**Background**

Research groups, teachers and power line crews need a six-rotor electric drone that carries instruments or pulls a pilot line. It is sold ready wired, with autopilot, satellite positioning, compass, radio control and telemetry. The user adds the battery and the payload. Crews carry it to site in a car and prepare it in the field.

**Goals**

- 960 mm class, measured as the circle through the rotor shafts.
- Carry 5 kg: a 2 kg battery and up to 3 kg of payload, bolted underneath or strapped on with the battery.
- Hover for at least 12 minutes at full load on a 16 Ah battery, with a fifth of the charge left.
- Pack into 1,150 × 420 × 450 mm with the propellers fitted, standing on its own landing gear. Packing and unpacking need no tools.
- Change the battery without tools.
- Let the pilot tell nose from tail in the air.

**Constraints**

- Volume: 500 a year.
- Mass: at most 5 kg without battery and payload.
- Battery: six lithium cells, 22.2 V nominal and 25.2 V full, up to 190 × 75 × 65 mm, with an XT90 socket. At most 2,000 W lasting, at the nominal voltage, may be drawn from it.
- Payload: plates drilled for M3 screws on 45 × 45 mm or 45 × 90 mm. A payload 180 mm wide and 180 mm high must hang clear of the ground and the landing gear.
- Landing: three times the take-off weight, shared by both sides, with a sideways drag equal to the take-off weight.
- Use: outdoors in dry weather, on grass and gravel.

---

**What the brief asks of the structure**

I plan for 4.1 kg empty, so 9.1 kg at take-off, or 1.52 kg per rotor. Three load cases size the structure:

- Full thrust on one rotor: 40 N upward, 480 mm from the centre.
- Landing: 3 × 9.1 × 9.81 = 268 N, or 134 N per side, with 45 N of drag per side.
- Tray: 5 kg, which is 147 N in that landing.

**Rotors and the 2,000 W limit**

1. *Propellers of 457 mm.* Neighbouring shafts stand 480 mm apart, so the tips clear each other by 23 mm. Ideal hover power is 91 W per rotor. With about half the input lost in blades, motors and controllers, the six draw some 1,110 W, or 50 A. At the brief's heaviest, 10 kg, that becomes 58 A and 13 minutes. A 381 mm propeller would draw 69 A there and last 11 minutes, so it loses.

2. *Direct-drive outrunners, 370 rpm/V.* Each propeller needs about 0.33 N m in hover and 0.87 N m at 6,490 rpm. The motor gives 0.5 N m lasting and 0.95 N m peak. A clip passes the 40 N of thrust to the lower of two 695 bearings.

3. *The autopilot holds the battery to 90 A*, which is 2,000 W at 22.2 V and also the XT90's rating. At 15 A per motor, thrust scales to 4 × (15/33)^(2/3) = 2.4 kg, about 14 kg in all. A single rotor may still take 33 A to steer.

4. *Folding blades in glass-filled nylon.* A 16 g blade with its centre 95 mm from the shaft pulls 0.016 × 0.095 × 680² = 700 N at 6,490 rpm. Across the 7 mm thick eye that is 700 / (8.9 × 7) = 11 MPa. At the hole's edge a 5 mm eye would reach an estimated 57 MPa, against about 100 MPa for moist nylon; the 7 mm eye, with its slightly heavier blade, brings that to 57 × 5 / 7 × 700 / 680 = 42 MPa. A fresh pack's 25.2 V could drive a rotor past that speed, so the autopilot trims full throttle there to 22.2 / 25.2 = 88%. Each root turns on a steel bush held by two aluminium bars, so both share the pull. An O-ring gives friction.

**Getting 960 mm into a 420 mm width**

5. *Four arms swing sideways; two stay fixed.* With six fixed arms the craft is about 895 mm wide even with its blades laid back. Arms that fold down would put the rotors 380 mm below hinges that stand 345 mm up, under the floor. Swung 60° sideways, the four arms lie parallel to the fixed pair. Length is then 1,029 mm over the pod lenses, and hinges on the last two arms would gain nothing needed.

6. *A hinge that the leads pass through.* The arm's root has a 20 mm square neck between two 4.95 mm cheeks of an aluminium socket. Two short pins leave a 14 mm bore free, so no arm wire runs outside.

7. *A threaded collar locks the arm.* A cross pin 20 mm from the hinge with 0.1 mm of play would let the rotor move 0.1 × 380 / 20 = 1.9 mm. The collar's cone closes on the socket's nose and takes up that play. It runs back six turns, 9 mm, to free the arm. A pillar stops the folded arm, and the collar run home again holds it there within about 6°.

8. *Arm tubes of carbon fibre, 25 × 23 mm.* At the outer clamp a fixed arm sees 40 × 0.366 = 14.6 N m. Over a section modulus of 435 mm³ that is 34 MPa.

**One frame for arms, legs and tray**

9. *Two phenolic laminate plates, 30 mm apart.* Carbon sheet is stiffer, but it conducts and screens aerials. Here the receivers lie on the upper plate, the telemetry radio hangs under the lower one, and the heads of the battery's terminal screws stand in a window. The lower plate is 3 mm thick because legs and tray hang on it; the upper is 2 mm.

10. *Fixed legs under the fixed arms.* Skids 364 mm long over their plugs already fit the packed width, so leg joints are not needed. The clamp screws of each side arm run on into the leg mount, so both plates and the arm share a landing. At the mount's mouth the leg sees 134 × 0.105 + 45 × 0.277 = 26.5 N m, or 61 MPa in the same 25 × 23 mm tube.

11. *A tray on four posts.* It leaves 80 mm of height for the battery. The battery rides on a sliding plate that clicks onto two ball plungers and is locked by two thumb screws. The payload's holes are countersunk, so its screws lie flush beneath the plate.

**Wiring, compass and covers**

12. Two 10 AWG leads run from the battery plug to a round power board between the plates. Without fuses, a short in an arm could set the craft alight. So the board has a quick 40 A fuse before each arm's socket, which carries the arm's 33 A and lets a short there stop one rotor and not six. Each arm has two 14 AWG leads and a signal lead inside its tube, and a 40 A controller on the pod's aluminium cover, which sheds its heat.

13. The compass sits low in the left leg, away from the power board. I expect less than 3 microtesla there at full thrust, still to be tested.

14. Moulded shells cover the frame and carry no flight load. Two red pods mark the nose and a lamp window the tail. Red hubs mark the anticlockwise propellers.

**Making 500 a year**

- Shells, lid and belly cover: PC-ABS, injection moulded, with draft and 2 mm walls.
- Pods, blades and tee halves: PA6-GF30, injection moulded. Blades are gated at the root so the fibres lie along the pull.
- Lenses and tail window: clear polycarbonate, moulded.
- Frame plates, tray base, battery plate, controller plate and leg cheeks: routed laminate, flat, with every feature reached from above.
- Sockets, roots, collars, clamps, leg mounts, posts and rails: 6061 aluminium, turned or milled, then anodised.
- Hub bars: 6061 aluminium, the lower ones milled, the upper ones laser-cut and reamed. Pod covers: laser-cut aluminium sheet. Pivot bushes: turned stainless steel.
- Skid feet and plugs: moulded foam and TPE. Lid gasket: die-cut foam. Circuit boards: FR4, etched and reflowed.
- Plug holder and compass sleeve: PA12 powder printing, with no tooling for 500 pieces.
- Bought: motors, controllers, avionics, carbon tubes, connectors, fuses, plungers and screws.

**Assembly and service**

1. Screw posts and standoffs to the lower plate; stand the clamp bases on it.
2. Build the folding arms, screw their sockets down, lay in the side arms and close with the upper plate.
3. Fit the lower shell, then screw through clamps and plates into the leg mounts.
4. Lower the power board through the upper plate's 92 mm well; bolt on the battery leads from below; fit the avionics.
5. Clamp the pods on their tubes. Keys in the pods stand in notches in the tubes, so the thrust axes need no setting.
6. Fit tail window, upper shell, belly cover, legs, plug holder, tray and lid.
7. Check each motor's direction, then fit the balanced propellers with two screws each.

The lid unsnaps by hand. Key holes in the lower shell let a folding arm be unscrewed with that shell in place.

**Check against the brief**

- 960 mm class: met, 2 × 480 mm.
- 5 kg carried: lift is met, 6 × 2.3 = 13.8 kg lasting against 9.1 kg. The landing's 147 N, spread over the battery plate, gives 147 × 93 / 8 / 53 = 32 MPa, against about 100 MPa for the laminate; tray, rails and posts are still to be worked out and tested.
- 12 minutes of hover: 12.8 Ah / 50 A = 15 minutes expected; to be tested.
- Packed size: met, 1,029 × 364 × 401 mm.
- Packing and battery change without tools: met. Four collars at six turns each way make packing slower than a latch would.
- Nose and tail: marked by pods and lamp; range of sight to be tested.
- Volume of 500 a year: met by the processes above.
- Mass: 4.1 kg expected; to be weighed.
- Battery: met. Size: 82 mm between the strap slots for its 75, 80 mm of height for its 65, and nothing before or behind it to limit its 190. Power: held to 90 A by the autopilot, 2,000 W at 22.2 V, though a step to full throttle can pass it for up to a second.
- Payload: met. Both hole patterns are there, with 215 mm of height under the screw heads and 238 mm between the legs at that level. Strapped on above the largest battery, only a flat load fits, in 80 − 65 = 15 mm.
- Pilot line: not shown. The model has no hook or release for it. One must be bolted to the payload's holes and tested, once the buyer has named the pull.
- Landing: not shown as a whole. Tubes at 61 MPa; plates and joints to be worked out and tested.
- Dry outdoor use: open. Foam-sleeved skids carry it on grass and gravel, but their wear, and the heat of motors and controllers on a hot day, are to be tested. The body is open at vents, catches and arms, so it is not for rain.

A trade-off I accept: lasting lift is only about 1.5 times take-off weight, since at 0.5 N m a motor holds 4 × 0.5 / 0.87 = 2.3 kg. If a fuse stops one rotor and the opposite one idles, the other four must lift 9.1 / 4 = 2.28 kg each, with almost nothing lasting to spare. How the autopilot lands the craft then must be worked out and tested before release.

One need is missed, and must be met before release. There is no main fuse, because one could stop the rotors in flight; the battery plug is the only isolator. A short in the plus lead or on the power board could then set the craft alight, so the plus lead needs a fuse that carries 90 A lasting and 6 × 33 = 198 A for a second, and opens only on a short. I still have to find it a covered place close to the plug, with room for its two lugs, and a rating slow enough for an arm's fuse to open first. The model doesn't have it yet.

Two tests must also be passed before release. The arm fuses must break a full pack's short, some 25.2 / 0.015 = 1,700 A if pack and leads have 15 milliohms. The blades must pass a spin test, because a thrown blade can injure.

design.py (build123d, millimetres) builds the pieces and their assembly, and ends with product, the parts list, where each made piece names the folder of its shop programs. Its other words: bodies: what moves as one, the first standing still; joins: how the copies of a body hold; joints: a tree, each at 0 in the pose drawn; stops: copies that meet at the end of a range; followers: pushed along until they touch; cables: drawn only; order: each copy with the way it comes from, and how far; show: about six seconds of the product at work; carries: the load of its use; yearly: how many are made in a year; spec: the ratings, loads, sizes and flows of such a product; drives: what moves each axis; tools: tool points with their payload; balances: it walks, flies, swims or balances. Part 1 of 3:

FILE: design.py
"""Hexacopter: six direct-drive rotors, two fixed and four folding arms, fixed legs and a battery tray."""
import math
from functools import cache

from build123d import *


# Layout. The nose points to +y; arm k stands at a bearing of 60 k degrees from +x.
ROTOR_R = 480
ARM_Z = 345
ARMS = range(6)
FIXED, FOLDING, NOSE = (0, 3), (1, 2, 4, 5), (1, 2)
CLOCKWISE, ANTICLOCKWISE = (0, 2, 4), (1, 3, 5)
HUB_TURN = (84, 90, 94, 92, 90, 88)
TUBE_D, TUBE_BORE = 25, 23
CLEAR_M25, CLEAR_M3, CLEAR_M4, INSERT_D = 2.7, 3.2, 4.3, 4
KEY_HOLE = 6.5  # lets an M3 screw and its key through
KEY_D, KEY_L, KEY_GRIP, KEY_PLAY, NOTCH_L = 2.5, 6, 0.02, 0.06, 4.5  # pins and keys clock each tube by a hole at one end and two notches at the other

# Shell, about the point where the arms' axes meet
WALL, SHELL_DRAFT, SHELL_CORNER = 2, 2, 5
SHELL_PLAN = [(126, 18), (81, 85), (43, 107)]
TAIL_Y = SHELL_PLAN[-1][1]
DECK_TOP, DECK_R, DECK_EDGE = 29.5, 900, 3
FLOOR_Z = -22.5
BEAD, BEAD_H = 1.4, 2.4  # along the seam
CORNER_BEADS, CORNER_BEAD_D = [(123.3, 16.5), (37.5, 104.8)], 6.6
MOUTH_H, MOUTH_SIDE, MOUTH_END = 16, 17.8, (107, 46)  # the openings in which the arms swing
SHELL_BOSSES, BOSS_D, HEAD_SINK = [(24, 96), (108, 27)], 7.5, 2
VENT_X, VENT_W, VENT_Z = (89, 107), 32, (20, 22.4)
NOSE_VENT, NOSE_VENT_AT = (11, 3), (85, 52)
LEDGE_Z, LEDGE_W = 21.5, 5.7
CATCH_W, CATCH_T, CATCH_SLOT, CATCH_Z, BARB = 12, 1.5, 70, 25.6, 2.1
PAD_Z = 31.5  # the barb rises to a pad that stands proud of the lid, where a fingertip clears the deck
BAND_L, BAND_TOP = 86, 27.5  # the upright band that carries a catch: stiff against lift, soft sideways
FLOOR_OPENING = (96, 124)
LID, LID_CORNER, LID_LEAN, LID_TOP, LID_R, LID_EDGE = (152, 198), 48, 20, 45.5, 460, 13
LID_Z, LID_WINDOW = 22.8, (30, 9.5)
GASKET_W, GASKET_T = 4, 2  # squeezed to 1.3
BELLY, BELLY_CORNER, BELLY_H, BELLY_LEAN, BELLY_EDGE = (118, 192), 24, 16, 12, 5
BELLY_SCREW = (36, 76)
GROMMET_Y, GROMMET_Z = (-39, -25), -6.6  # in notches of the belly cover's rim
GROMMET_HOLE, GROMMET_BORE, GROMMET_D, GROMMET_PANEL, GROMMET_LIP = 8, 5, 12, 1.5, 1.8
WINDOW, WINDOW_Z, WINDOW_DEEP, FLANGE_T = (20.5, 15.5), -1.5, 5, 1.2
WINDOW_FLANGE, WINDOW_Y, BEZEL = (25, 20), TAIL_Y - 2.7, 2
SLOT_RIB_X, SLOT_RIB_T, SLOT_RIB_L, SLOT_PLAY = 10.5, 1.3, 4.5, 0.1  # ribs of both shells stand behind the window and its board

# Load frame
PLATE_T, LOWER_PLATE_T, FRAME_H = 2, 3, 30  # legs and tray hang on the lower plate
PLATE_Z, UNDER_Z = FRAME_H / 2 + PLATE_T, -FRAME_H / 2 - LOWER_PLATE_T
PLATE_PLAN = [(115, 19.5), (107.5, 19.5), (101, 26), (101, 43), (75, 78), (40, 102), (31, 102), (31, 88)]
WELL_D = 92  # the power board lifts out through it
BAY_R, BAY_D = 55, 24  # bays in the well's rim, for the leads
LEAD_HOLE_R, LEAD_HOLE, BATTERY_WINDOW, BATTERY_WINDOW_Y = 59, 16, (35, 46), -8
TIE_R, TIE_HOLES, TIE_W, TIE_T = 35, 5.8, 2.5, 1
CLAMP_X, CLAMP_W, CLAMP_T, CLAMP_SCREW, CLAMP_GAP = (66, 110), 36, 8, 15, 0.75
CLAMP_PIN_L, CLAMP_PIN_TOP = 10, (-10.5, -12.7)  # each dowels clamp, plate and leg mount; the inner one also stands in the tube
PILLAR_D = 8

# Folding root, about its hinge pin, +x along the arm and +y the side that it folds to
HINGE_R, FOLD = 100, 60
NECK, NECK_D, NECK_PLAY, TAIL = 20, 27, 0.1, 5.5
SOCKET_X, SOCKET_Y = (-23, 8), (-19, 15)
SOCKET_SCREWS, SOCKET_THREAD = [(-19.3, 11), (-19.3, -15), (3.5, -15)], 8
CHANNEL_X, CHANNEL_R, RELIEF, RELIEF_X = -15.5, 5.5, 1.6, 12
NOSE_D, NOSE_TIP_D, NOSE_X, CONE_L = 34.2, 32.4, 33, 5
PIN_D, PIN_L, PIN_GRIP, PIN_PLAY = 5, 8, 0.03, 0.03
CABLE_BORE, SPIGOT_BORE, SPIGOT_D, SPIGOT_L = 14, 19, 22.9, 32
THREAD_D, THREAD_PITCH, THREAD_X = 32, 1.5, (33.3, 42)
THREAD_ROOM = 0.08  # the root's thread is cut so much smaller and the collar's so much larger: 6H/6g once both are anodised
ROOT_BORE_X, ROOT_END = THREAD_X[0] + 3, THREAD_X[1] + SPIGOT_L
ROOT_KEY_X = ROOT_END - 8
TAIL_SLOT, TAIL_SLOT_X = 12, 6  # the tail is open on the side that it folds to: the leads bend there with a radius of 15 and touch no edge
STOP_REACH = 22
COLLAR_TURNS = 6  # run home again on a folded arm, the collar hooks behind the socket's cheeks and leaves it 6 degrees of play

# Collar
COLLAR_D, COLLAR_L, COLLAR_NOSE_D, COLLAR_LIP, COLLAR_BORE = 38, 18, 33, 3.6, 25.4
COLLAR_OUTSIDE = [(COLLAR_D / 2 - 0.6, 0), (COLLAR_D / 2, 2), (COLLAR_D / 2, COLLAR_L - 4.5), (COLLAR_NOSE_D / 2, COLLAR_L)]
COLLAR_X = NOSE_X - CONE_L
COLLAR_THREAD_END = 12
GLAND_D, GLAND_W = 27.5, 2  # an O-ring in the lip, squeezed by 17% on the tube, brakes the collar on all its turns
GLAND_Z = COLLAR_L - COLLAR_LIP / 2
NOTCHES, NOTCH_D, NOTCH_DEEP, NOTCH_FROM = 14, 3, 1, 5

# Pod, about the rotor's axis at the arm's height, +x outward
POD_D, POD_TOP, POD_BOTTOM, POD_WALL, POD_DECK = 62, 10, -12, 2.2, 3
SLEEVE_D, SLEEVE_END, SLEEVE_STOP, SLEEVE_BORE, SLIT = 29.5, -73, -38, 25.03, 1.5
LUG_X, LUG_Z, LUG_D, LUG_Y, LUG_SINK = (-49, -64.5), -18, 8.6, 9, 2
HOOD_X, HOOD_W, HOOD_TOP = (27.5, 33), 13.6, 2.2
LENS, LENS_DEEP, LENS_FLANGE = (9.2, 11.9), 7, (13, 11.5)
LENS_RIBS, LENS_RIB_PITCH = 5, 1.5
COVER_T, COVER_D = 1.5, 57
COVER_SCREW_R, COVER_INSERT, COVER_BOSS_D, POD_INSERT_L = 25.5, (3.5, 5), 6.4, 6
COVER_SLOTS, COVER_SLOT_W = [(15, 22), (19, 22), (23, 18)], 2.5  # distance from the middle, length
LENS_FLANGE_Y = COVER_T + (LENS_FLANGE[1] - LENS[1]) / 2
PHASE_X, PHASE_PITCH = -18, 5
FOLDING_TUBE_L = ROTOR_R + SLEEVE_STOP - HINGE_R - THREAD_X[1]
FIXED_TUBE_X = CLAMP_X[0] - CLAMP_T / 2
FIXED_TUBE_L = ROTOR_R + SLEEVE_STOP - FIXED_TUBE_X

# Motor, from its foot
MOTOR_D, MOTOR_H, BELL_TOP, MOTOR_PCD, PROP_PCD, PILOT_D = 55.6, 26, 24, 25, 12, 4
FOOT_D, RIM_VENTS, RIM_VENT_W = 48, 12, 6
AIR_R, AIR_SLOT, AIR_BEARINGS = 20.5, (14, 5), (-120, -60, 0, 60, 120)  # cooling air, through the pod's deck and the motor's foot
STATOR_D, STACK_Z, SLOTS, POLES = 48, (9, 17), 24, 28
SHAFT_D, BEARING_D, BEARING_W, BEARING_Z = 5, 13, 4, (2.5, 15)  # bearing 695

# Propeller
PROP_D, PIVOT_R = 457, 24
BAR_W, LOWER_BAR_T, UPPER_BAR_T, BAR_BOSS_D = 11, 5.5, 3, 15
HUB_SINK_D, HUB_SINK = 6.2, 1.8  # the hub's screws lie sunk, and pass the upper bar's slots
# The blade's eye bears a pull of 700 N at 6,490 rpm: 11 MPa across its section and 42 MPa at the hole's edge; 16 MPa there in hover.
ROOT_T, ROOT_W, ROOT_HEEL, TONGUE, WASHER_T = 7, 14, 8, [(10, 7), (26, 3)], 0.5
TONGUE_FROM, TONGUE_TIP = 14, 1.4  # the root thins and runs out inside the blade
# The bush is pressed into the lower bar and dowels the upper one, so that both share the pull
BUSH_D, BUSH_GRIP, JOURNAL_D, BUSH_PLAY, BUSH_HEAD, BUSH_THREAD = 5, 0.04, 4.95, 0.15, (7, 0.8), 6.5
CORD, RECESS_D, RECESS_DEEP, CORD_SQUEEZED = 1.5, 8.6, 1, 1.2  # an O-ring round the bush gives the blade its friction
BUSH_Z = LOWER_BAR_T - RECESS_DEEP
UPPER_BAR_Z = BUSH_Z + CORD_SQUEEZED + ROOT_T + WASHER_T
BUSH_L = UPPER_BAR_Z + UPPER_BAR_T
BLADE_Z = UPPER_BAR_Z - WASHER_T - ROOT_T / 2
CORD_Z = (BUSH_Z + BLADE_Z - ROOT_T / 2) / 2
BLADE_LAG, BLADE_LEAD, BLADE_TOE = 134, 143, 3  # swing free of the hub bars; toe-in when laid back
# distance from the pivot, leading edge, trailing edge, pitch angle, thickness, height of the pitch axis
BLADE_ROWS = [(8, 5, -5, 0, 3.2, 0), (18, 7.5, -8.5, 7, 4, 0), (30, 12.5, -20, 15, 3.9, -0.5), (42, 15, -27.5, 17, 3.4, -1),
              (60, 14.5, -25.5, 16, 2.9, -1), (90, 12.5, -19.5, 13, 2.3, -1), (130, 10, -14.5, 10.5, 1.8, -1),
              (170, 7.5, -12, 9, 1.4, -1), (194, 5.5, -11.5, 8, 1.2, -0.5), (PROP_D / 2 - PIVOT_R, 0, -12, 7.5, 1.1, 0)]
TRAILING_EDGE, CAMBER = 0.8, 0.03

# Landing gear; lengths along the leg count from the skid's axis
SKID_X, SKID_D, SKID_BORE, SKID_L = 213, 16, 14, 360
FOAM_D, FOAM_BORE, FOAM_L, FOAM_RIBS, FOAM_GROOVE = 32, 15, 108, 8, 2
PLUG_D, PLUG_HEAD, PLUG_L = 18.5, 2, 12
PLUG_BARBS, PLUG_BARB_PITCH, PLUG_BITE = 3, 3, 0.3
LEG_LEAN, LEG_FROM, LEG_TO, LEG_CLAMP_AT = 22, 11, 322, 285
# The mount is a slit socket, 41 deep. The fixed arm's clamp screws end in its head, so a landing loads both plates and the arm
MOUNT_AT, MOUNT_BORE, MOUNT_SLIT, MOUNT_WAY = LEG_CLAMP_AT - CLAMP_T / 2, TUBE_D + 0.04, 28, 20
MOUNT_HEAD, MOUNT_WAIST, MOUNT_BLEND = 8.5, ((13, 22), (13, 34)), 7.5
MOUNT_BOLTS, MOUNT_THREAD = [(-CLAMP_SCREW, 44), (CLAMP_SCREW, 32)], 6.5
MOUNT_HOLE = MOUNT_THREAD + 0.3  # the holes of the clamp screws, whose points stay inside the head
MOUNT_KEY_Z = LEG_TO - MOUNT_AT - KEY_D
MOUNT_H = (ARM_Z + UNDER_Z - FOAM_D / 2) / math.cos(math.radians(LEG_LEAN)) - MOUNT_AT
MOUNT_X = SKID_X - (MOUNT_AT + MOUNT_H) * math.sin(math.radians(LEG_LEAN))
CHEEK_PLAN = [(72, -26.8), (73, -39), (79.5, -44), (81.5, -57), (88, -77), (102, -77.5), (116, -72.5), (128, -61), (123, -50), (113.6, -26.8)]
TEE_D, TEE_H, TEE_CROSS_D, TEE_L, TEE_FLANGE = 29, 32, 20.5, 54, 3.6  # the halves close face to face on both bonded tubes
TEE_SCREWS, TEE_BOSS_D, TEE_BOSS_H, TEE_PILOT, GLUE_GAP = [(18.5, 27), (20.5, 14)], 7, 10, 2.45, 0.1
PEG_D, PEG_L, PEG_AT = 3, 2.5, 20  # a peg of each half stands in the leg and keeps the skid in line

# Battery tray
POST_AT, POST_D, POST_L, POST_THREAD = (57.5, 52), 6, 107, 8
TRAY_Z = ARM_Z + UNDER_Z - POST_L
TRAY, TRAY_T = (109, 150), 3
RAIL_W, RAIL_H, GROOVE_H, GROOVE_DEEP = 8, 8, 2.4, 2.5
GROOVE_Z = (RAIL_H - GROOVE_H) / 2  # in the middle, so that one rail serves both sides
FLARE, FLARE_L, STOP_H = 1.5, 8, 5  # the groove's mouth, and the cross cut that squares its closed end
RAIL_X = TRAY[0] / 2 - 0.1 - RAIL_W
RAIL_SCREW_X, RAIL_SCREW_Y, LOCK_Z = 5.2, 70, RAIL_H / 2
SLED, SLED_Y, SLED_LEAD = (2 * (RAIL_X + GROOVE_DEEP - 0.2), 160), -14, (1, 2.5)
STOP_Y = SLED_Y + SLED[1] / 2
LOCK_HEAD, LOCK_L, LOCK_PITCH, LOCK_NOTCH, LOCK_TURNS, KNURLS = (12, 2.5), 8, 0.5, 3.4, 6, 34  # knurled thumb screw M3, DIN 653
DETENT_Y, DETENT_D, DETENT_L, DETENT_BALL, DETENT_STROKE, DETENT_SEAT = 59, 4, 9, 2.5, 0.8, 0.4  # ball plunger M4
PAYLOAD_HOLES, PAYLOAD_SINK = [(22.5, 22.5), (22.5, 45)], 6.8  # for ISO 10642 M3, flush under the battery's straps
HOLDER_Z, HOLDER_H, HOLDER_X, HOLDER_Y = 237, 33, (1.5, 15.5), (-9, 22)
XT90, XT90_L, XT90_AT, XT90_PITCH = (10.4, 22), 16, (9.2, 14), 11  # XT90 battery plug
RING_H, EAR_X, EAR_Y, EAR_END, EAR_ROOT = 10, -4.6, 9, -8, 2  # the holder's jaws go onto its post from the side, their screws tightened to 0.15 N m over the nuts' drag
RINGS_Z = (RING_H / 2, HOLDER_H - RING_H / 2)
LEAD_Y = (HOLDER_Y[0] + XT90_L + 2.5, HOLDER_Y[0] + XT90_L + 9)

# Electrics
POWER_D, POWER_T, POWER_STANDOFF, POWER_HOLE_R = 88, 2, 8, 37
POWER_Z = -FRAME_H / 2 + POWER_STANDOFF
POWER_HOLES, POWER_TURN = (30, 150, 210, 330), 60
OUTLET_R, XT60, XT60_PITCH = 22, (15.6, 8.2), 7.2  # XT60 arm plugs
OUTLET_BODY, OUTLET_NOSE, ARM_PLUG_L = 8, 7.5, 17
OUTLET_Z = POWER_Z + POWER_T + XT60[1] / 2
TERMINALS, TERMINAL, TERMINAL_PITCH = [(-10, 5), (10, 5)], (10, 10, 6), 4.435  # M5 screw terminals, plus and minus, under the board
LUG_HOLE, LUG_W, LUG_T, LUG_REACH, BARREL_D, BARREL_BORE, BARREL_L = 5.3, 9.5, 1.7, 18.25, 5.5, 3.8, 8  # ring terminal 6 mm2, M5
LUG_TURN = 11  # the lugs point at the cable tie
CONTACT_WASHER = (10, 5.1, 1)  # conical, NF E 25-511 Z: keeps a lug pressed as it settles, its screw tightened to 2.2 N m; drawn flat
AVIONICS_PLUG_Y, AVIONICS_PLUG_H = -38.5, 4.2
TERMINAL_HOLE, OUTLET_HOLE = 1.85, 2.7
ARM_FUSE, ARM_FUSE_CAP, ARM_FUSE_R = (3, 10, 3), 2, 17.2  # on the board, between the terminals' pins and the arm outlets
LAMP_T, LAMP_CORNER, LAMP_SOCKET_H, LAMP_SOCKET_Y = 0.8, 1, 3, 2.2
LAMP_BOARD = (LENS_FLANGE[0], LENS_FLANGE[1] - 0.5)
DAMPER_AT, DAMPER_H, DAMPER_HOLE = (46, 29), 6, 6
PILOT, PILOT_Z = (44, 70, 13), PLATE_Z + DAMPER_H + PLATE_T
PORT_Z, PORT_Y, PORT_X = 6, 24, 14
SIGNAL_PLUG, PLUG_GRIP = (6, 7, 3.6), 0.04
GNSS, GNSS_Y = (30, 30, 11), 70
RECEIVER, RECEIVER_Y, WHIP_L = (20, 28, 9), -70, 32
COMPASS, COMPASS_AT, COMPASS_SLEEVE_L = (14, 22, 8), 50, 48  # low in the left leg, where full thrust makes under 3 microtesla
RADIO, RADIO_AT, AERIAL, AERIAL_Y = (28, 53, 11), (-33, 12), (70, 7, 0.4), 84
ESC, ESC_X, ESC_TOP = (50, 24), -2, 5.5
SUPPLY_X, BULLET_X, BULLET_L, LAMP_OUTLET = -15, 0, 6, (2, -9.5)  # the mouths of its sockets, from the rotor's axis
AWG10, AWG14, AWG16, THIN = 5, 3.4, 2.4, 1.2  # silicone wires, over the insulation

ON_BASE = (Align.CENTER, Align.CENTER, Align.MIN)
HANGING = (Align.CENTER, Align.CENTER, Align.MAX)


def polar(r, angle):
    return r * math.cos(math.radians(angle)), r * math.sin(math.radians(angle))


def four(*points):
    """The points and their mirror images in both axes."""
    return [(sx * x, sy * y) for x, y in points for sx, sy in ((1, 1), (-1, 1), (-1, -1), (1, -1))]


def all_round(quarter):
    """A whole outline from its first quarter."""
    half = quarter + [(-x, y) for x, y in reversed(quarter)]
    return half + [(-x, -y) for x, y in half]


def turned(profile):
    """A solid about z from its (radius, z) corners."""
    with BuildPart() as solid:
        with BuildSketch(Plane.XZ):
            Polygon(*profile, align=None)
        revolve(axis=Axis.Z)
    return solid.part


def drafted(sketch, z0, z1, draft):
    """The sketch, true at z0, drawn out to z1 and narrowing by the draft (widening if that is negative)."""
    face = sketch.face()
    if draft < 0:
        wide = face.outer_wire().offset_2d(abs(z1 - z0) * math.tan(math.radians(-draft)), kind=Kind.INTERSECTION)
        return drafted(Face(wide), z1, z0, -draft)
    face = Face(face.outer_wire()).moved(Pos(0, 0, z0))
    if face.normal_at().Z * (z1 - z0) < 0:
        face = -face
    return Solid.extrude_taper(face, (0, 0, z1 - z0), draft)


def rounded(width, length, radius, at=(0, 0)):
    with BuildSketch() as plan:
        with Locations(at):
            RectangleRounded(width, length, radius)
    return plan.sketch


def pin(at, d, z0, z1, draft=0.5):
    """A round boss or core pin, d across at z0 and narrowing toward z1."""
    r = d / 2 - abs(z1 - z0) * math.tan(math.radians(draft))
    return turned([(0, z0), (d / 2, z0), (r, z1), (0, z1)]).moved(Pos(*at))


def crown(top, radius):
    return Solid.make_sphere(radius, Plane.XZ).moved(Pos(0, 0, top - radius))


def arm_place(k):
    return Rot(0, 0, 60 * k)


def fold_side(k):
    """+1 where the arm folds anticlockwise, toward its fixed neighbour."""
    return 1 if k in (2, 5) else -1


def hinge_place(k):
    return arm_place(k) * Pos(HINGE_R, 0, 0) * Rot(0 if fold_side(k) > 0 else 180, 0, 0)


def in_plan(place, x, y):
    p = (place * Pos(x, y)).position
    return p.X, p.Y


# A pillar stands where the folded root's neck comes to lie.
STOP_AT = tuple(a + b for a, b in zip(polar(STOP_REACH, FOLD), polar((NECK + PILLAR_D) / 2, FOLD + 90)))
PILLARS = [in_plan(hinge_place(k), *STOP_AT) for k in FOLDING]
SOCKET_HOLES = [in_plan(hinge_place(k), *at) for k in FOLDING for at in SOCKET_SCREWS]
CLAMP_HOLES = [in_plan(arm_place(k), x, y) for k in FIXED for x in CLAMP_X for y in (-CLAMP_SCREW, CLAMP_SCREW)]
CLAMP_PINS = [in_plan(arm_place(k), x, 0) for k in FIXED for x in CLAMP_X]
POWER = Rot(0, 0, POWER_TURN)
BOARD_HOLES = [polar(POWER_HOLE_R, a) for a in POWER_HOLES]
STANDOFFS = [in_plan(POWER, *at) for at in BOARD_HOLES]
TIE = POWER * Rot(0, 0, -90) * Pos(TIE_R, 0)  # +x runs out along the battery leads
COVER_SCREWS = [polar(COVER_SCREW_R, 45 + 90 * i) for i in range(4)]
MOTOR_SCREWS = [polar(MOTOR_PCD / 2, 45 + 90 * i) for i in range(4)]
PHASES = [(PHASE_X, i * PHASE_PITCH) for i in (-1, 0, 1)]


# ---------------------------------------------------------------- shell

def shell_plan(inset=0):
    with BuildSketch() as plan:
        Polygon(*all_round(SHELL_PLAN), align=None)
        if inset:
            offset(amount=-inset, kind=Kind.INTERSECTION)
        fillet(plan.vertices(), SHELL_CORNER - inset)
    return plan.sketch


def lid_plan(inset=0):
    return rounded(LID[0] - 2 * inset, LID[1] - 2 * inset, LID_CORNER - inset)


@cache
def deck_body(inset=0):
    """The upper shell as a solid, or the room that lies inset inside it."""
    with BuildPart() as deck:
        add(drafted(shell_plan(inset), 0, DECK_TOP + 1, SHELL_DRAFT))
        add(crown(DECK_TOP - inset, DECK_R - inset), mode=Mode.INTERSECT)
        fillet(deck.faces().filter_by(GeomType.SPHERE)[0].edges(), DECK_EDGE - inset * 0.9)
    return deck.part


@cache
def hull_body(inset=0):
    """The lower shell as a solid, or the room that lies inset inside it."""
    with BuildPart() as hull:
        add(drafted(shell_plan(inset), 0, FLOOR_Z + inset, SHELL_DRAFT))
        fillet(hull.faces().sort_by(Axis.Z)[0].edges(), DECK_EDGE - inset * 0.9)
    return hull.part


@cache
def wall_openings():
    """What the arms and the tail window take out of both shells."""
    with BuildPart() as mouth:
        # round-ended toward the tail, where the socket's nose passes
        with BuildSketch(Plane.YZ.offset(HINGE_R + 3)):
            with Locations((12, 0)):
                Rectangle(24, 2 * MOUTH_H)
            Circle(MOUTH_SIDE)
            Rectangle(100, 2 * MOUTH_H, mode=Mode.INTERSECT)
        extrude(amount=20)
    (x0, y0), (x1, y1) = SHELL_PLAN[:2]
    along = Vector(x1 - x0, y0 - y1).normalized()
    with BuildPart() as sweep:
        # along the slanted wall, where the folded arm lies
        with BuildSketch(Plane((MOUTH_END[0], -MOUTH_END[1], 0), x_dir=along, z_dir=(-along.Y, along.X, 0))):
            with Locations((30, 0)):
                RectangleRounded(60, 2 * MOUTH_H, MOUTH_H - 4)
        extrude(amount=6, both=True)
    with BuildPart() as collar:
        # room for the collar of a folded arm, wherever it stands on its thread
        with BuildSketch(Plane.YZ.offset(COLLAR_X - 0.5)):
            with Locations((-1, 0)):
                SlotOverall(COLLAR_D + 3, COLLAR_D + 1)
        extrude(amount=COLLAR_L + COLLAR_TURNS * THREAD_PITCH + 1)
    corner = mouth.part.moved(arm_place(5)) + sweep.part + collar.part.moved(hinge_place(5) * Rot(0, 0, FOLD))
    corners = [corner, corner.mirror(Plane.YZ), corner.mirror(Plane.XZ), corner.moved(Rot(0, 0, 180))]
    with BuildPart() as others:
        for k in FIXED:
            with Locations(arm_place(k) * Pos(SHELL_PLAN[0][0] - 1, 0, 0)):
                Cylinder(TUBE_D / 2 + 0.4, 10, rotation=(0, 90, 0))
        with BuildSketch(Plane.XZ.offset(TAIL_Y - 4)):
            side = WINDOW[0] / 2 + 0.15
            top, bottom = WINDOW_Z + WINDOW[1] / 2 + 0.15, WINDOW_Z - WINDOW[1] / 2 - 0.15
            Polygon((side, bottom), (side + 0.15, 0), (side, top), (-side, top), (-side - 0.15, 0), (-side, bottom), align=None)
            fillet([v for v in vertices() if abs(v.Y) > 1], 2)
        extrude(amount=8)
    return [*corners, *others.solids()]


def corner_beads(end):
    """The upright beads on the corners beside the fixed arms, the nose and the tail, from the seam to the height end."""
    with BuildPart() as bead:
        add(pin((0, 0), CORNER_BEAD_D, 0, end, SHELL_DRAFT))
        fillet(bead.faces().sort_by(Axis.Z)[-1 if end > 0 else 0].edges(), 2)
    return [bead.part.moved(Pos(*at)) for at in four(*CORNER_BEADS)]


def vent(side, skin=0):
    """The sunken ramp of an air inlet over a fixed arm; with skin, the plastic round it."""
    (x0, x1), (z0, z1) = VENT_X, VENT_Z
    with BuildPart() as scoop:
        add(drafted(rounded(x1 - x0 + 2 * skin, VENT_W + 2 * skin, 1.5 + skin, ((x0 + x1) / 2, 0)), DECK_TOP, z0 - 4, 2))
        split(bisect_by=Plane((x0, 0, z0 - skin), z_dir=(z0 - z1, 0, x1 - x0)))
    return scoop.part.moved(Rot(0, 0, 90 - 90 * side))


def air_slots():
    """At the foot of each ramp, and beside the lid toward the nose."""
    ramps = [drafted(rounded(3, VENT_W - 6, 1, (side * (VENT_X[0] + 2.4), 0)), VENT_Z[0] + 2, VENT_Z[0] - 3, 2) for side in (1, -1)]
    return ramps + [drafted(rounded(*NOSE_VENT, 1, (side * NOSE_VENT_AT[0], NOSE_VENT_AT[1])), DECK_TOP - 3, LEDGE_Z - 1.5, 2) for side in (1, -1)]


def catch_slot(side):
    """Frees the band that carries a catch, and lets the mould reach under its barb."""
    x = LID[0] / 2 - LEDGE_W + CATCH_T
    return drafted(rounded(BARB + 0.4, CATCH_SLOT, 0.6, (side * (x + BARB / 2 + 0.2), 0)), LEDGE_Z, LEDGE_Z - WALL - 1, -1)


def window_ribs(end):
    """Two ribs from the floor or the deck at the height end to the seam; with the tail wall they make a slot for the window's flange and board."""
    side = math.copysign(1, end)
    back, edge = FLANGE_T + LAMP_T + SLOT_PLAY - WINDOW_Y, WINDOW_Z + side * (WINDOW_FLANGE[1] / 2 + 0.3)
    with BuildPart() as rib:
        with BuildSketch(Plane.YZ):
            Polygon((1.3 - TAIL_Y, end), (1.3 - TAIL_Y, edge), (back, edge), (back + 0.1, side * 1.5), (back + 0.9, side * 0.3),
                    (back + SLOT_RIB_L - 2, side * 0.3), (back + SLOT_RIB_L, end), align=None)
        extrude(amount=SLOT_RIB_T, both=True)
        add(drafted(rounded(SLOT_RIB_T, 20, 0.3, (0, back)), end, 0, 0.5), mode=Mode.INTERSECT)
    return [rib.part.moved(Pos(x, 0, 0)) for x in (SLOT_RIB_X, -SLOT_RIB_X)]


@cache
def make_upper_shell():
    bosses = [pin(at, BOSS_D, 0, DECK_TOP, -1) for at in four(*SHELL_BOSSES)]
    with BuildPart() as hatch:
        add(drafted(lid_plan(LEDGE_W), LEDGE_Z + 0.1, LEDGE_Z - WALL - 1, 0))
        add(bosses, mode=Mode.SUBTRACT)
    with BuildPart() as room:
        add(deck_body(WALL))
        add(drafted(lid_plan(-WALL - 0.4), LEDGE_Z - WALL, DECK_TOP, -SHELL_DRAFT), mode=Mode.SUBTRACT)
        add([vent(side, WALL * 0.9) for side in (1, -1)], mode=Mode.SUBTRACT)
        add(bosses + window_ribs(LEDGE_Z + 1), mode=Mode.SUBTRACT)
    with BuildPart() as catch:
        x = LID[0] / 2 - LEDGE_W
        with BuildSketch(Plane.XZ):
            Polygon((x, LEDGE_Z), (x + CATCH_T, LEDGE_Z), (x + CATCH_T - 0.1, BAND_TOP), (x + 0.1, BAND_TOP), align=None)
        extrude(amount=BAND_L / 2, both=True)
        with BuildSketch(Plane.XZ):
            Polygon((x + 0.4, LEDGE_Z), (x + CATCH_T, LEDGE_Z), (x + CATCH_T, CATCH_Z), (x + CATCH_T + BARB, CATCH_Z),
                    (x + CATCH_T + BARB - 0.1, PAD_Z), (x + CATCH_T + 0.6, PAD_Z + 1.4), (x + 0.7, PAD_Z + 1.4), align=None)
        extrude(amount=CATCH_W / 2, both=True)
    with BuildPart() as shell:
        add(deck_body())
        add(drafted(shell_plan(-BEAD), 0, BEAD_H, 15))
        add(corner_beads(-FLOOR_Z - 2.5))
        add(room.part, mode=Mode.SUBTRACT)
        add(drafted(lid_plan(-0.4), LEDGE_Z, DECK_TOP + 1, -SHELL_DRAFT), mode=Mode.SUBTRACT)  # seat of the lid
        add(hatch.part, mode=Mode.SUBTRACT)
        add([catch_slot(side) for side in (1, -1)], mode=Mode.SUBTRACT)
        add([catch.part, catch.part.moved(Rot(0, 0, 180))])
        add([vent(side) for side in (1, -1)], mode=Mode.SUBTRACT)
        add(air_slots(), mode=Mode.SUBTRACT)
        add(wall_openings(), mode=Mode.SUBTRACT)
        for at in four(*SHELL_BOSSES):
            add([pin(at, INSERT_D, 0, 4.5, 0), pin(at, 3.5, 4.5, LEDGE_Z - WALL - 0.5)], mode=Mode.SUBTRACT)
    return shell.part


def floor_holes():
    sunk = [pin(at, 3.7, FLOOR_Z, 0) + pin(at, 6.3, FLOOR_Z, FLOOR_Z + HEAD_SINK) for at in four(*SHELL_BOSSES)]
    return sunk + [pin(at, CLEAR_M4 + 0.2, FLOOR_Z, UNDER_Z) for at in PILLARS] + [pin(at, INSERT_D, FLOOR_Z, UNDER_Z, 0) for at in four(BELLY_SCREW)]


@cache
def make_lower_shell():
    floor = FLOOR_Z + WALL
    with BuildPart() as shell:
        add(hull_body())
        add(drafted(shell_plan(-BEAD), 0, -BEAD_H, 15))
        add(corner_beads(FLOOR_Z + 0.5))
        add(hull_body(WALL), mode=Mode.SUBTRACT)
        add([pin(at, BOSS_D, 0, floor - 1, -0.5) for at in four(*SHELL_BOSSES)])
        add([pin(at, BOSS_D + 2.5, floor + HEAD_SINK, floor - 1, -2) for at in four(*SHELL_BOSSES)])
        for d, points in ((PILLAR_D + 1, PILLARS), (BOSS_D + 0.5, four(BELLY_SCREW))):  # pads under the load plate
            add([pin(at, d, UNDER_Z, floor - 1, -2) for at in points])
        for x, y in four((16, TAIL_Y - WALL - 1.7)):  # ribs whose tips locate the upper shell
            add(drafted(rounded(1.5, 3.2, 0.4, (x, y)), floor - 1, 3, 0.5))
            add(drafted(rounded(1.3, 3, 0.4, (x, y + math.copysign(1, y))), 0, floor - 1, 0.5))
        add(window_ribs(floor - 0.5))
        add(wall_openings(), mode=Mode.SUBTRACT)
        with BuildSketch(Plane.XY.offset(FLOOR_Z)):
            RectangleRounded(*FLOOR_OPENING, 10)
            with Locations((sum(CLAMP_X) / 2, 0), (-sum(CLAMP_X) / 2, 0)):  # for the leg mounts' heads
                RectangleRounded(CLAMP_X[1] - CLAMP_X[0] + CLAMP_T + 1, CLAMP_W + 1, 1)
            with Locations(*four(POST_AT)):
                Circle(POST_D / 2 + 0.4)
            with Locations(*SOCKET_HOLES):  # a folding arm is unscrewed with this shell in place
                Circle(KEY_HOLE / 2)
        extrude(amount=WALL, mode=Mode.SUBTRACT)
        add(floor_holes(), mode=Mode.SUBTRACT)
    return shell.part


@cache
def lid_body(inset=0):
    with BuildPart() as lid:
        add(drafted(lid_plan(inset), LID_Z, LID_TOP + 1, LID_LEAN))
        add(crown(LID_TOP - inset, LID_R - inset), mode=Mode.INTERSECT)
        fillet(lid.faces().filter_by(GeomType.SPHERE)[0].edges(), LID_EDGE - inset)
    return lid.part


def lid_window(side, reach=4):
    """The window in which a catch holds the lid, and into which a fingertip follows its pad."""
    with BuildPart() as window:
        with BuildSketch(Plane.YZ.offset(LID[0] / 2 - 10)):
            with Locations((0, CATCH_Z - 0.05 + LID_WINDOW[1] / 2)):
                RectangleRounded(*LID_WINDOW, 1.5)
        extrude(amount=10 + reach)
    return window.part.moved(Rot(0, 0, 90 - 90 * side))


@cache
def make_lid():
    with BuildPart() as lid:
        add(lid_body())
        add(lid_body(WALL), mode=Mode.SUBTRACT)
        add([lid_window(side) for side in (1, -1)], mode=Mode.SUBTRACT)
    return lid.part


@cache
def make_lid_gasket():
    with BuildPart() as gasket:
        with BuildSketch():
            add(lid_plan())
            add(lid_plan(GASKET_W), mode=Mode.SUBTRACT)
        extrude(amount=GASKET_T)
    return gasket.part


@cache
def belly_body(inset=0):
    with BuildPart() as belly:
        add(drafted(rounded(BELLY[0] - 2 * inset, BELLY[1] - 2 * inset, BELLY_CORNER - inset), 0, inset - BELLY_H, BELLY_LEAN))
        fillet(belly.faces().sort_by(Axis.Z)[0].edges(), BELLY_EDGE - inset)
        add([pin(at, POST_D + 1.2 + 2 * inset, 0, -BELLY_H, -2) for at in four(POST_AT)], mode=Mode.SUBTRACT)  # room for the posts
    return belly.part


GROMMETS = [Plane((BELLY[0] / 2 + GROMMET_Z * math.tan(math.radians(BELLY_LEAN)), y, GROMMET_Z), x_dir=(0, 1, 0),
                  z_dir=(1, 0, -math.tan(math.radians(BELLY_LEAN)))).location for y in GROMMET_Y]


def grommet_notches():
    """Open toward the rim, so that the cover comes off and the battery leads stay; the wall round each is thinned to the grommet's groove."""
    with BuildPart() as notch:
        for r, start in ((GROMMET_HOLE / 2, 1), (GROMMET_D / 2 + 0.3, -GROMMET_PANEL)):
            with BuildSketch(Plane.XY.offset(start)):
                Circle(r)
                Polygon((r, 0), (r + 0.4, GROMMET_D), (-r - 0.4, GROMMET_D), (-r, 0), align=None)
            extrude(amount=-start - WALL - GROMMET_LIP)
    return [notch.part.moved(place) for place in GROMMETS]


@cache
def make_belly_cover():
    with BuildPart() as belly:
        add(belly_body())
        add(belly_body(WALL), mode=Mode.SUBTRACT)
        add([pin(at, BOSS_D, 0, 1 - BELLY_H, -0.5) for at in four(BELLY_SCREW)])
        add([pin(at, 3.6, -BELLY_H, 0) for at in four(BELLY_SCREW)], mode=Mode.SUBTRACT)
        add(grommet_notches(), mode=Mode.SUBTRACT)
    return belly.part


def lamp_lens(face, deep, flange, corner, flange_y=0):
    """A hollow clear cap, its flange's front on z = 0."""
    with BuildPart() as lens:
        add(drafted(rounded(*face, corner), 0, deep, 1))
        fillet(lens.faces().sort_by(Axis.Z)[-1].edges(), 0.7)
        add(drafted(rounded(*flange, 0.8, (0, flange_y)), -FLANGE_T, 0, 0))
        add(drafted(rounded(face[0] - 2.6, face[1] - 2.6 - flange_y, 0.6, (0, flange_y / 2)), -FLANGE_T, deep - 1.3, 1), mode=Mode.SUBTRACT)
    return lens.part


@cache
def make_tail_window():
    with BuildPart() as window:
        add(lamp_lens(WINDOW, WINDOW_DEEP, WINDOW_FLANGE, 2))
        with BuildSketch(Plane.XY.offset(WINDOW_DEEP)):  # the line between bezel and pane
            RectangleRounded(WINDOW[0] - 2 * BEZEL + 1, WINDOW[1] - 2 * BEZEL + 1, 1.2)
            RectangleRounded(WINDOW[0] - 2 * BEZEL - 1, WINDOW[1] - 2 * BEZEL - 1, 0.4, mode=Mode.SUBTRACT)
        extrude(amount=-0.3, mode=Mode.SUBTRACT)
    return window.part


@cache
def make_pod_lens():
    with BuildPart() as lens:
        add(lamp_lens(LENS, LENS_DEEP, LENS_FLANGE, 1, LENS_FLANGE_Y))
        with BuildSketch(Plane.XY.offset(LENS_DEEP)):  # flutes that spread the light
            with GridLocations(LENS_RIB_PITCH, 0, LENS_RIBS, 1):
                SlotOverall(LENS[1] - 2.5, LENS_RIB_PITCH / 2, rotation=90)
        extrude(amount=-0.25, mode=Mode.SUBTRACT)
    return lens.part


# ---------------------------------------------------------------- load frame

def load_plate(thick, screws, windows):
    with BuildPart() as plate:
        with BuildSketch() as plan:
            Polygon(*all_round(PLATE_PLAN), align=None)
            fillet(plan.vertices(), 3)
            with Locations(*SOCKET_HOLES, *CLAMP_HOLES, *screws):
                Circle(CLEAR_M3 / 2, mode=Mode.SUBTRACT)
            with Locations(*PILLARS):
                Circle(CLEAR_M4 / 2, mode=Mode.SUBTRACT)
            add(windows, mode=Mode.SUBTRACT)
        extrude(amount=thick)
    return plate.part


@cache
def make_lower_plate():
    with BuildSketch() as leads:
        with Locations(POWER * Pos(0, BATTERY_WINDOW_Y)):
            RectangleRounded(*BATTERY_WINDOW, 10)
        with Locations(*[arm_place(k) * Pos(LEAD_HOLE_R if k in FOLDING else MOUNT_X, 0) for k in ARMS]):
            Circle(LEAD_HOLE / 2)
        with Locations(*CLAMP_PINS):
            Circle(KEY_D / 2 + 0.05)
    tie_holes = [in_plan(TIE, 0, y) for y in (-TIE_HOLES, TIE_HOLES)]
    return load_plate(LOWER_PLATE_T, STANDOFFS + four(POST_AT) + tie_holes, leads.sketch)


@cache
def make_upper_plate():
    with BuildSketch() as openings:
        Circle(WELL_D / 2)
        with Locations(*[polar(BAY_R, 60 * k) for k in FOLDING]):
            Circle(BAY_D / 2)
        fillet([v for v in openings.vertices() if abs(math.hypot(v.X, v.Y) - WELL_D / 2) < 0.01 and abs(v.Y) > 1], 3)
        with Locations(*four(DAMPER_AT)):
            Circle(DAMPER_HOLE / 2)
        with Locations(*four(POST_AT)):  # over the screws of the posts
            Circle(KEY_HOLE / 2)
    return load_plate(PLATE_T, [], openings.sketch)


@cache
def make_clamp_cap():
    """Half of a tube clamp, the tube along z; its screws stand along y."""
    with BuildPart() as half:
        with BuildSketch():
            with Locations((0, CLAMP_GAP)):
                Rectangle(CLAMP_W, FRAME_H / 2 - CLAMP_GAP, align=(Align.CENTER, Align.MIN))
            Circle(TUBE_D / 2, mode=Mode.SUBTRACT)
        extrude(amount=CLAMP_T / 2, both=True)
        with BuildSketch(Plane.XZ):
            with Locations((CLAMP_SCREW, 0), (-CLAMP_SCREW, 0)):
                Circle(CLEAR_M3 / 2)
        extrude(amount=-FRAME_H, mode=Mode.SUBTRACT)
    return half.part


@cache
def make_clamp_base():
    with BuildPart() as base:
        add(make_clamp_cap())
        Cylinder((KEY_D - KEY_GRIP) / 2, FRAME_H, rotation=(90, 0, 0), mode=Mode.SUBTRACT)  # its pin is pressed in
    return base.part


@cache
def make_hinge_socket():
    (x0, x1), (y0, y1) = SOCKET_X, SOCKET_Y
    with BuildPart() as socket:
        with BuildSketch():
            Polygon((x1, 0), (x1, NOSE_D / 2), (NOSE_X - CONE_L, NOSE_D / 2), (NOSE_X, NOSE_TIP_D / 2), (NOSE_X, 0), align=None)
        revolve(axis=Axis.X)
        with BuildSketch():  # the cheeks end inside the circle that the root's shoulder sweeps
            Circle(NOSE_X)
            with Locations((0, -NOSE_X)):
                Rectangle(NOSE_X, NOSE_X, align=Align.MIN)
            with Locations((0, y1)):
                Rectangle(2 * NOSE_X, NOSE_X, align=(Align.CENTER, Align.MIN), mode=Mode.SUBTRACT)
        extrude(amount=FRAME_H / 2, both=True, mode=Mode.INTERSECT)
        with Locations((x0, y0, 0)):
            Box(x1 - x0, y1 - y0, FRAME_H, align=(Align.MIN, Align.MIN, Align.CENTER))
        for floor, end in ((NECK / 2, 2 * NOSE_X), (NECK / 2 + RELIEF, RELIEF_X)):  # the channel, and room for the root's tail
            with BuildSketch(Plane.XZ.offset(floor)):
                with Locations(((CHANNEL_X + end) / 2, 0)):
                    RectangleRounded(end - CHANNEL_X, NECK + NECK_PLAY, CHANNEL_R)
            extrude(amount=-2 * NECK, mode=Mode.SUBTRACT)
        with BuildSketch(Plane.YZ):
            Circle(CABLE_BORE / 2)
        extrude(amount=x0, mode=Mode.SUBTRACT)
        Cylinder((PIN_D - PIN_GRIP) / 2, FRAME_H, mode=Mode.SUBTRACT)  # the pins are pressed in
        with Locations(*[Plane((x, y, side * FRAME_H / 2), z_dir=(0, 0, side)) for x, y in SOCKET_SCREWS for side in (1, -1)]):
            Hole(1.5, SOCKET_THREAD + 2)  # M3
    return socket.part


@cache
def make_arm_root():
    t0, t1 = THREAD_X
    with BuildPart() as root:
        with BuildSketch():
            Polygon((-TAIL, CABLE_BORE / 2 + 0.5), (-TAIL, NECK_D / 2), (t0, NECK_D / 2), (t0, THREAD_D / 2), (t1 - 1, THREAD_D / 2),
                    (t1, THREAD_D / 2 - 1), (t1, SPIGOT_D / 2), (ROOT_END - 0.6, SPIGOT_D / 2), (ROOT_END, SPIGOT_D / 2 - 0.6),
                    (ROOT_END, SPIGOT_BORE / 2), (ROOT_BORE_X + 1.5, SPIGOT_BORE / 2), (ROOT_BORE_X, CABLE_BORE / 2),
                    (0.5 - TAIL, CABLE_BORE / 2), align=None)
        revolve(axis=Axis.X)
        with BuildSketch(Plane.YZ.offset(-TAIL)):  # the square neck
            Circle(THREAD_D / 2)
            Rectangle(NECK, NECK, mode=Mode.SUBTRACT)
        extrude(amount=TAIL + t0, mode=Mode.SUBTRACT)
        with Locations((-TAIL, 0, 0)):
            Box(TAIL + TAIL_SLOT_X, NECK, TAIL_SLOT, align=(Align.MIN, Align.MIN, Align.CENTER), mode=Mode.SUBTRACT)
        Cylinder((PIN_D + PIN_PLAY) / 2, NECK, mode=Mode.SUBTRACT)
        with Locations((ROOT_KEY_X, 0, 0)):  # the tube's pin is pressed into whichever hole lies underneath
            Cylinder((KEY_D - KEY_GRIP) / 2, TUBE_D, mode=Mode.SUBTRACT)
    return root.part


@cache
def make_collar():
    lip = COLLAR_L - COLLAR_LIP
    with BuildPart() as collar:
        add(turned([*COLLAR_OUTSIDE, (COLLAR_BORE / 2, COLLAR_L), (COLLAR_BORE / 2, lip), (NOSE_TIP_D / 2, lip),
                    (NOSE_TIP_D / 2, COLLAR_THREAD_END), (THREAD_D / 2, COLLAR_THREAD_END), (THREAD_D / 2, CONE_L + 0.2),
                    (NOSE_TIP_D / 2, CONE_L + 0.2), (NOSE_TIP_D / 2, CONE_L), (NOSE_D / 2, 0)]))
        with Locations((0, 0, GLAND_Z)):
            Cylinder(GLAND_D / 2, GLAND_W, mode=Mode.SUBTRACT)
        with BuildSketch(Plane.XY.offset(NOTCH_FROM)):
            with PolarLocations(COLLAR_D / 2 - NOTCH_DEEP + NOTCH_D / 2, NOTCHES):
                Circle(NOTCH_D / 2)
        extrude(amount=COLLAR_L, mode=Mode.SUBTRACT)
    return collar.part


def tube(outside, bore, length):
    with BuildPart() as piece:
        with BuildSketch():
            Circle(outside / 2)
            Circle(bore / 2, mode=Mode.SUBTRACT)
        extrude(amount=length)
    return piece.part


def keyed_tube(length, hole_z, hole_d, through=False):
    """A tube with a hole on its +x side, or right through, and two notches in its far end."""
    with BuildPart() as piece:
        add(tube(TUBE_D, TUBE_BORE, length))
        with BuildSketch(Plane.YZ):
            with Locations((0, hole_z)):
                Circle((hole_d + KEY_PLAY) / 2)
        extrude(amount=TUBE_D, both=through, mode=Mode.SUBTRACT)
        with Locations((0, 0, length)):
            Box(KEY_D + KEY_PLAY, 2 * TUBE_D, NOTCH_L, align=HANGING, mode=Mode.SUBTRACT)
    return piece.part


def make_folding_arm_tube():
    return keyed_tube(FOLDING_TUBE_L, ROOT_KEY_X - THREAD_X[1], KEY_D)


def make_fixed_arm_tube():
    return keyed_tube(FIXED_TUBE_L, CLAMP_T / 2, KEY_D)


def make_leg_tube():
    return keyed_tube(LEG_TO - LEG_FROM, PEG_AT - LEG_FROM, PEG_D, through=True)


def make_skid_tube():
    return tube(SKID_D, SKID_BORE, SKID_L)


# ---------------------------------------------------------------- pod

ALONG_X = Rot(0, 90, 0)
FACING_Y, FACING_BACK, UPSIDE_DOWN = Rot(-90, 0, 0), Rot(90, 0, 0), Rot(180, 0, 0)

def sleeve_wedge(x, top, bottom):
    """What is left between the two slopes with which the sleeve runs into the pod."""
    with BuildPart() as wedge:
        with BuildSketch(Plane.XZ):
            Polygon((-200, top + 8), (x - 10, top + 8), (x, top), (x + 12, top - 0.3), (x + 12, bottom + 0.3), (x, bottom),
                    (x - 10, bottom - 8), (-200, bottom - 8), align=None)
        extrude(amount=POD_D, both=True)
    return wedge.part


def tube_seat():
    """The bore for the arm with its two keys, and the throat through which the leads reach the pod."""
    with BuildPart() as seat:
        add(turned([(0, SLEEVE_STOP), (TUBE_BORE / 2 - 0.2, SLEEVE_STOP), (TUBE_BORE / 2 - 0.4, -25), (0, -25)]).moved(ALONG_X))
        add(sleeve_wedge(-32, POD_TOP - POD_DECK - 0.4, POD_BOTTOM + 3), mode=Mode.INTERSECT)
        add(turned([(0, SLEEVE_END), (SLEEVE_BORE / 2 + 0.5, SLEEVE_END), (SLEEVE_BORE / 2, SLEEVE_END + 0.8),
                    (SLEEVE_BORE / 2, SLEEVE_STOP), (0, SLEEVE_STOP)]).moved(ALONG_X))
        with BuildSketch(Plane.XZ.offset(TUBE_BORE / 2 - 0.1)) as key:
            tip = SLEEVE_STOP - NOTCH_L + 0.5
            Polygon((SLEEVE_STOP, KEY_D / 2), (tip + 1, KEY_D / 2), (tip, KEY_D / 2 - 0.5), (tip, 0.5 - KEY_D / 2), (tip + 1, -KEY_D / 2),
                    (SLEEVE_STOP, -KEY_D / 2), align=None)
        keys = extrude(key.sketch, amount=WALL, mode=Mode.PRIVATE)
        add([keys, keys.mirror(Plane.XZ)], mode=Mode.SUBTRACT)
    return seat.part


def lug_hole(x, side, reach=2):
    """Seat and hole of a clamp screw (side 1) or of its insert (side -1), which the screw draws against a shoulder."""
    seat = [(CLEAR_M3 / 2, LUG_Y - LUG_SINK), (3, LUG_Y - LUG_SINK)]
    if side < 0:
        seat = [(CLEAR_M3 / 2, LUG_Y - POD_INSERT_L), (INSERT_D / 2, LUG_Y - POD_INSERT_L), (INSERT_D / 2, LUG_Y), (3, LUG_Y)]
    hole = turned([(0, 0), (CLEAR_M3 / 2, 0), *seat, (3.05, LUG_Y + 1), (3.05, LUG_Y + reach), (0, LUG_Y + reach)])
    return hole.moved(Pos(x, 0, LUG_Z) * (FACING_Y if side > 0 else FACING_BACK))


def cover_insert_seats():
    return [pin(at, COVER_INSERT[0], POD_TOP, POD_TOP - COVER_INSERT[1], 0) for at in COVER_SCREWS]


@cache
def make_pod():
    ceiling, inside = POD_TOP - POD_DECK, POD_D - 2 * POD_WALL
    with BuildPart() as sleeve:
        add(turned([(0, SLEEVE_END), (SLEEVE_D / 2 - 0.5, SLEEVE_END), (SLEEVE_D / 2, SLEEVE_END + 0.5), (SLEEVE_D / 2, -22), (0, -22)]).moved(ALONG_X))
        add(sleeve_wedge(-29.5, POD_TOP - 0.3, POD_BOTTOM + 0.3), mode=Mode.INTERSECT)
    with BuildPart() as lugs:
        with BuildSketch(Plane.XZ):
            for x in LUG_X:
                with Locations((x, LUG_Z)):
                    Circle(LUG_D / 2)
                    Polygon((-4.15, -0.9), (4.15, -0.9), (6.2, 8.5), (-6.2, 8.5), align=None)
        extrude(amount=LUG_Y + 1, both=True)
        add(drafted(rounded(60, 2 * LUG_Y + 1, 1, (sum(LUG_X) / 2, 0)), LUG_Z + 9, LUG_Z - LUG_D, 1), mode=Mode.INTERSECT)
    with BuildSketch() as fairing:
        Polygon((-42, -13.5), (-22, -19.5), (-22, 19.5), (-42, 13.5), align=None)
    hood = rounded(HOOD_X[1] - HOOD_X[0] + 2, HOOD_W, 1, (sum(HOOD_X) / 2 - 1, 0))
    with BuildPart() as room:
        add(turned([(0, POD_BOTTOM), (inside / 2, POD_BOTTOM), (inside / 2 - 0.2, ceiling - 1), (inside / 2 - 1.2, ceiling), (0, ceiling)]))
        add(drafted(rounded(8, HOOD_W + 1, 0.5, (HOOD_X[0] + 4, 0)), ceiling, POD_BOTTOM, 0.5), mode=Mode.SUBTRACT)  # pad behind the lens
        for i, at in enumerate(COVER_SCREWS):
            add(pin(at, COVER_BOSS_D, POD_BOTTOM + COVER_T, ceiling, -0.5), mode=Mode.SUBTRACT)
            rib = drafted(rounded(5, COVER_BOSS_D - 1, 0.4, (COVER_SCREW_R + 2.5, 0)), ceiling, POD_BOTTOM + COVER_T + 0.5, 0.5)
            add(rib.moved(Rot(0, 0, 45 + 90 * i)), mode=Mode.SUBTRACT)
    with BuildPart() as pod:
        r = POD_D / 2
        add(turned([(0, POD_BOTTOM), (r - 0.6, POD_BOTTOM), (r - 0.15, POD_BOTTOM + 0.5), (r, 0), (r - 0.12, POD_TOP - 0.8), (r - 0.9, POD_TOP), (0, POD_TOP)]))
        add([sleeve.part, lugs.part])
        add([drafted(fairing.sketch, 0, 3, 15), drafted(fairing.sketch, 0, -5, 15)])
        add([drafted(hood, 0, HOOD_TOP, 3), drafted(hood, 0, POD_BOTTOM, 1)])
        add([room.part, tube_seat()], mode=Mode.SUBTRACT)
        add(drafted(rounded(12, LENS[0] + 0.35, 0.5, (HOOD_X[1] - 2, 0)), POD_BOTTOM, 0, 0.5), mode=Mode.SUBTRACT)
        add(drafted(rounded(36, SLIT + 0.2, 0.5, (SLEEVE_END + 14, 0)), LUG_Z - LUG_D, -10, 0.5), mode=Mode.SUBTRACT)
        add([lug_hole(x, side) for x in LUG_X for side in (1, -1)], mode=Mode.SUBTRACT)
        add([pin(at, CLEAR_M25 + 0.3, POD_BOTTOM + COVER_T, ceiling) for at in COVER_SCREWS] + cover_insert_seats(), mode=Mode.SUBTRACT)
        with BuildSketch(Plane.XY.offset(ceiling)):  # motor foot: four M3 on a 25 circle
            Circle(6)
            with Locations(*MOTOR_SCREWS):
                Circle(CLEAR_M3 / 2)
            with Locations((PHASE_X, 0)):
                SlotCenterToCenter(2 * PHASE_PITCH, 5.5, rotation=90)
            for bearing in AIR_BEARINGS:  # under the motor's air slots, cut short beside the bosses
                short = (AIR_SLOT[0] - AIR_SLOT[1]) / 2 * math.sin(math.radians(2 * bearing)) / math.sin(math.radians(120))
                with Locations(Rot(0, 0, bearing) * Pos(AIR_R, short / 2)):
                    SlotOverall(AIR_SLOT[0] - abs(short), AIR_SLOT[1], rotation=90)
        extrude(amount=POD_DECK, mode=Mode.SUBTRACT)
    return pod.part


@cache
def make_pod_cover():
    # The speed controller's heat leaves through this plate
    with BuildPart() as cover:
        with BuildSketch():
            Circle(COVER_D / 2)
            with Locations((HOOD_X[0] - 0.2, 0)):
                Rectangle(10, COVER_D, align=(Align.MIN, Align.CENTER), mode=Mode.SUBTRACT)
            with Locations(*COVER_SCREWS):
                Circle(CLEAR_M25 / 2, mode=Mode.SUBTRACT)
            for y, length in COVER_SLOTS:  # air for the controller and the motor, and drain
                with Locations((0, y), (0, -y)):
                    SlotOverall(length, COVER_SLOT_W, mode=Mode.SUBTRACT)
        extrude(amount=COVER_T)
    return cover.part


# ---------------------------------------------------------------- motor, sold as a unit

@cache
def make_motor_base():
    low, high = BEARING_Z
    r, seat = MOTOR_D / 2, BEARING_D / 2
    with BuildPart() as base:
        add(turned([(seat, 0), (FOOT_D / 2, 0), (r - 0.3, 1.8), (r - 0.3, 4), (r - 2, 4), (r - 3, 2.5), (15.5, 2.5), (15.5, 6.5), (9.5, 6.5),
                    (9.5, STACK_Z[0]), (8.5, STACK_Z[0]), (8.5, high + BEARING_W), (seat, high + BEARING_W), (seat, high),
                    (seat - 1, high), (seat - 1, low + BEARING_W), (seat, low + BEARING_W)]))
        with BuildSketch():
            with Locations(*MOTOR_SCREWS, *PHASES):
                Circle(1.5)
            with Locations(*[Rot(0, 0, bearing) * Pos(AIR_R, 0) for bearing in AIR_BEARINGS]):
                SlotOverall(*AIR_SLOT, rotation=90)
        extrude(amount=6.5, mode=Mode.SUBTRACT)
        with BuildSketch(Plane.XY.offset(2.5)):  # the air leaves at the rim
            with PolarLocations(r - 1, RIM_VENTS):
                Rectangle(5, RIM_VENT_W)
        extrude(amount=2, mode=Mode.SUBTRACT)
    return base.part


@cache
def make_motor_stator():
    z0, z1 = STACK_Z
    with BuildPart() as stator:
        with BuildSketch(Plane.XY.offset(z0)):
            Circle(15.5)
            with PolarLocations(19, SLOTS):
                Rectangle(8, 1.8)
            with PolarLocations(STATOR_D / 2 - 0.6, SLOTS):
                Rectangle(1, 4.6)
            Circle(8.5, mode=Mode.SUBTRACT)
        extrude(amount=z1 - z0)
        with BuildSketch(Plane.XY.offset(z0 - 2)):  # the coils
            with PolarLocations(19.2, SLOTS):
                Rectangle(6.4, 3.8)
        extrude(amount=z1 - z0 + 4)
    return stator.part


@cache
def make_motor_bell():
    r, shaft = MOTOR_D / 2, SHAFT_D / 2
    low, high = BEARING_Z
    with BuildPart() as bell:
        add(turned([(0, 0.6), (shaft, 0.6), (shaft, low - 0.75), (2, low - 0.75), (2, low), (shaft, low), (shaft, high + BEARING_W),
                    (3.7, high + BEARING_W), (3.7, 20), (10, 20), (10, 22), (r - 1.5, 22), (r - 1.5, 4.8),
                    (r - 0.4, 4.8), (r, 5.2), (r, 7.2), (r - 0.4, 7.6), (r, 8), (r, 17.2), (r - 0.4, 17.6), (r, 18), (r, 20),
                    (r - 0.5, 20.3), (r - 0.5, 21), (r, 21.3), (r, BELL_TOP - 1), (r - 1, BELL_TOP),
                    (12, BELL_TOP), (10.5, MOTOR_H), (PILOT_D / 2, MOTOR_H), (PILOT_D / 2, MOTOR_H + 3), (PILOT_D / 2 - 0.4, MOTOR_H + 3.5), (0, MOTOR_H + 3.5)]))
        with BuildSketch(Plane.XY.offset(STACK_Z[0] - 0.5)):  # the magnets
            with PolarLocations(STATOR_D / 2 + 1.4, POLES):
                Rectangle(2.2, 4.4)
        extrude(amount=STACK_Z[1] - STACK_Z[0] + 1)
        with Locations((PROP_PCD / 2, 0, MOTOR_H), (-PROP_PCD / 2, 0, MOTOR_H)):
            Hole(1.5, 6)
    return bell.part


def make_bearing_outer_ring():
    return tube(BEARING_D, 7.6, BEARING_W)


def make_bearing_inner_ring():
    return tube(7.6, SHAFT_D, BEARING_W)


def make_shaft_clip():
    with BuildPart() as clip:
        add(tube(9, 4, 0.7))
        with Locations((3, 0, 0)):
            Box(6, 3.3, 2, mode=Mode.SUBTRACT)
    return clip.part


# ---------------------------------------------------------------- propeller

def hub_bar(thick, boss, pivot_hole, slot_from, slot_w, more):
    with BuildPart() as bar:
        with BuildSketch() as plan:
            SlotCenterToCenter(2 * PIVOT_R, BAR_W)
            Circle(boss / 2)
            fillet([v for v in plan.vertices() if abs(v.X) < boss / 2 and abs(abs(v.Y) - BAR_W / 2) < 0.01], 3)
            with Locations((PIVOT_R, 0), (-PIVOT_R, 0)):
                Circle(pivot_hole / 2, mode=Mode.SUBTRACT)
            slot_to = PIVOT_R - 5.5
            with Locations(((slot_from + slot_to) / 2, 0), (-(slot_from + slot_to) / 2, 0)):
                SlotOverall(slot_to - slot_from, slot_w, mode=Mode.SUBTRACT)
            for x, d in more:
                with Locations((x, 0)):
                    Circle(d / 2, mode=Mode.SUBTRACT)
        extrude(amount=thick)
    return bar.part


@cache
def make_lower_hub_bar():
    """Propeller seat: two M3, 12 apart, round a 4 pilot."""
    with BuildPart() as bar:
        add(hub_bar(LOWER_BAR_T, BAR_BOSS_D, BUSH_D, 10.5, 5, [(0, PILOT_D + 0.03), (PROP_PCD / 2, CLEAR_M3), (-PROP_PCD / 2, CLEAR_M3)]))
        for side in (1, -1):
            with Locations((side * PIVOT_R, 0, LOWER_BAR_T)):
                Hole(RECESS_D / 2, RECESS_DEEP)
            with Locations((side * PIVOT_R, 0, 0)):
                Cylinder(BUSH_HEAD[0] / 2 + 0.1, BUSH_HEAD[1], align=ON_BASE, mode=Mode.SUBTRACT)
            with Locations((side * PROP_PCD / 2, 0, LOWER_BAR_T)):
                Hole(HUB_SINK_D / 2, HUB_SINK)
    return bar.part
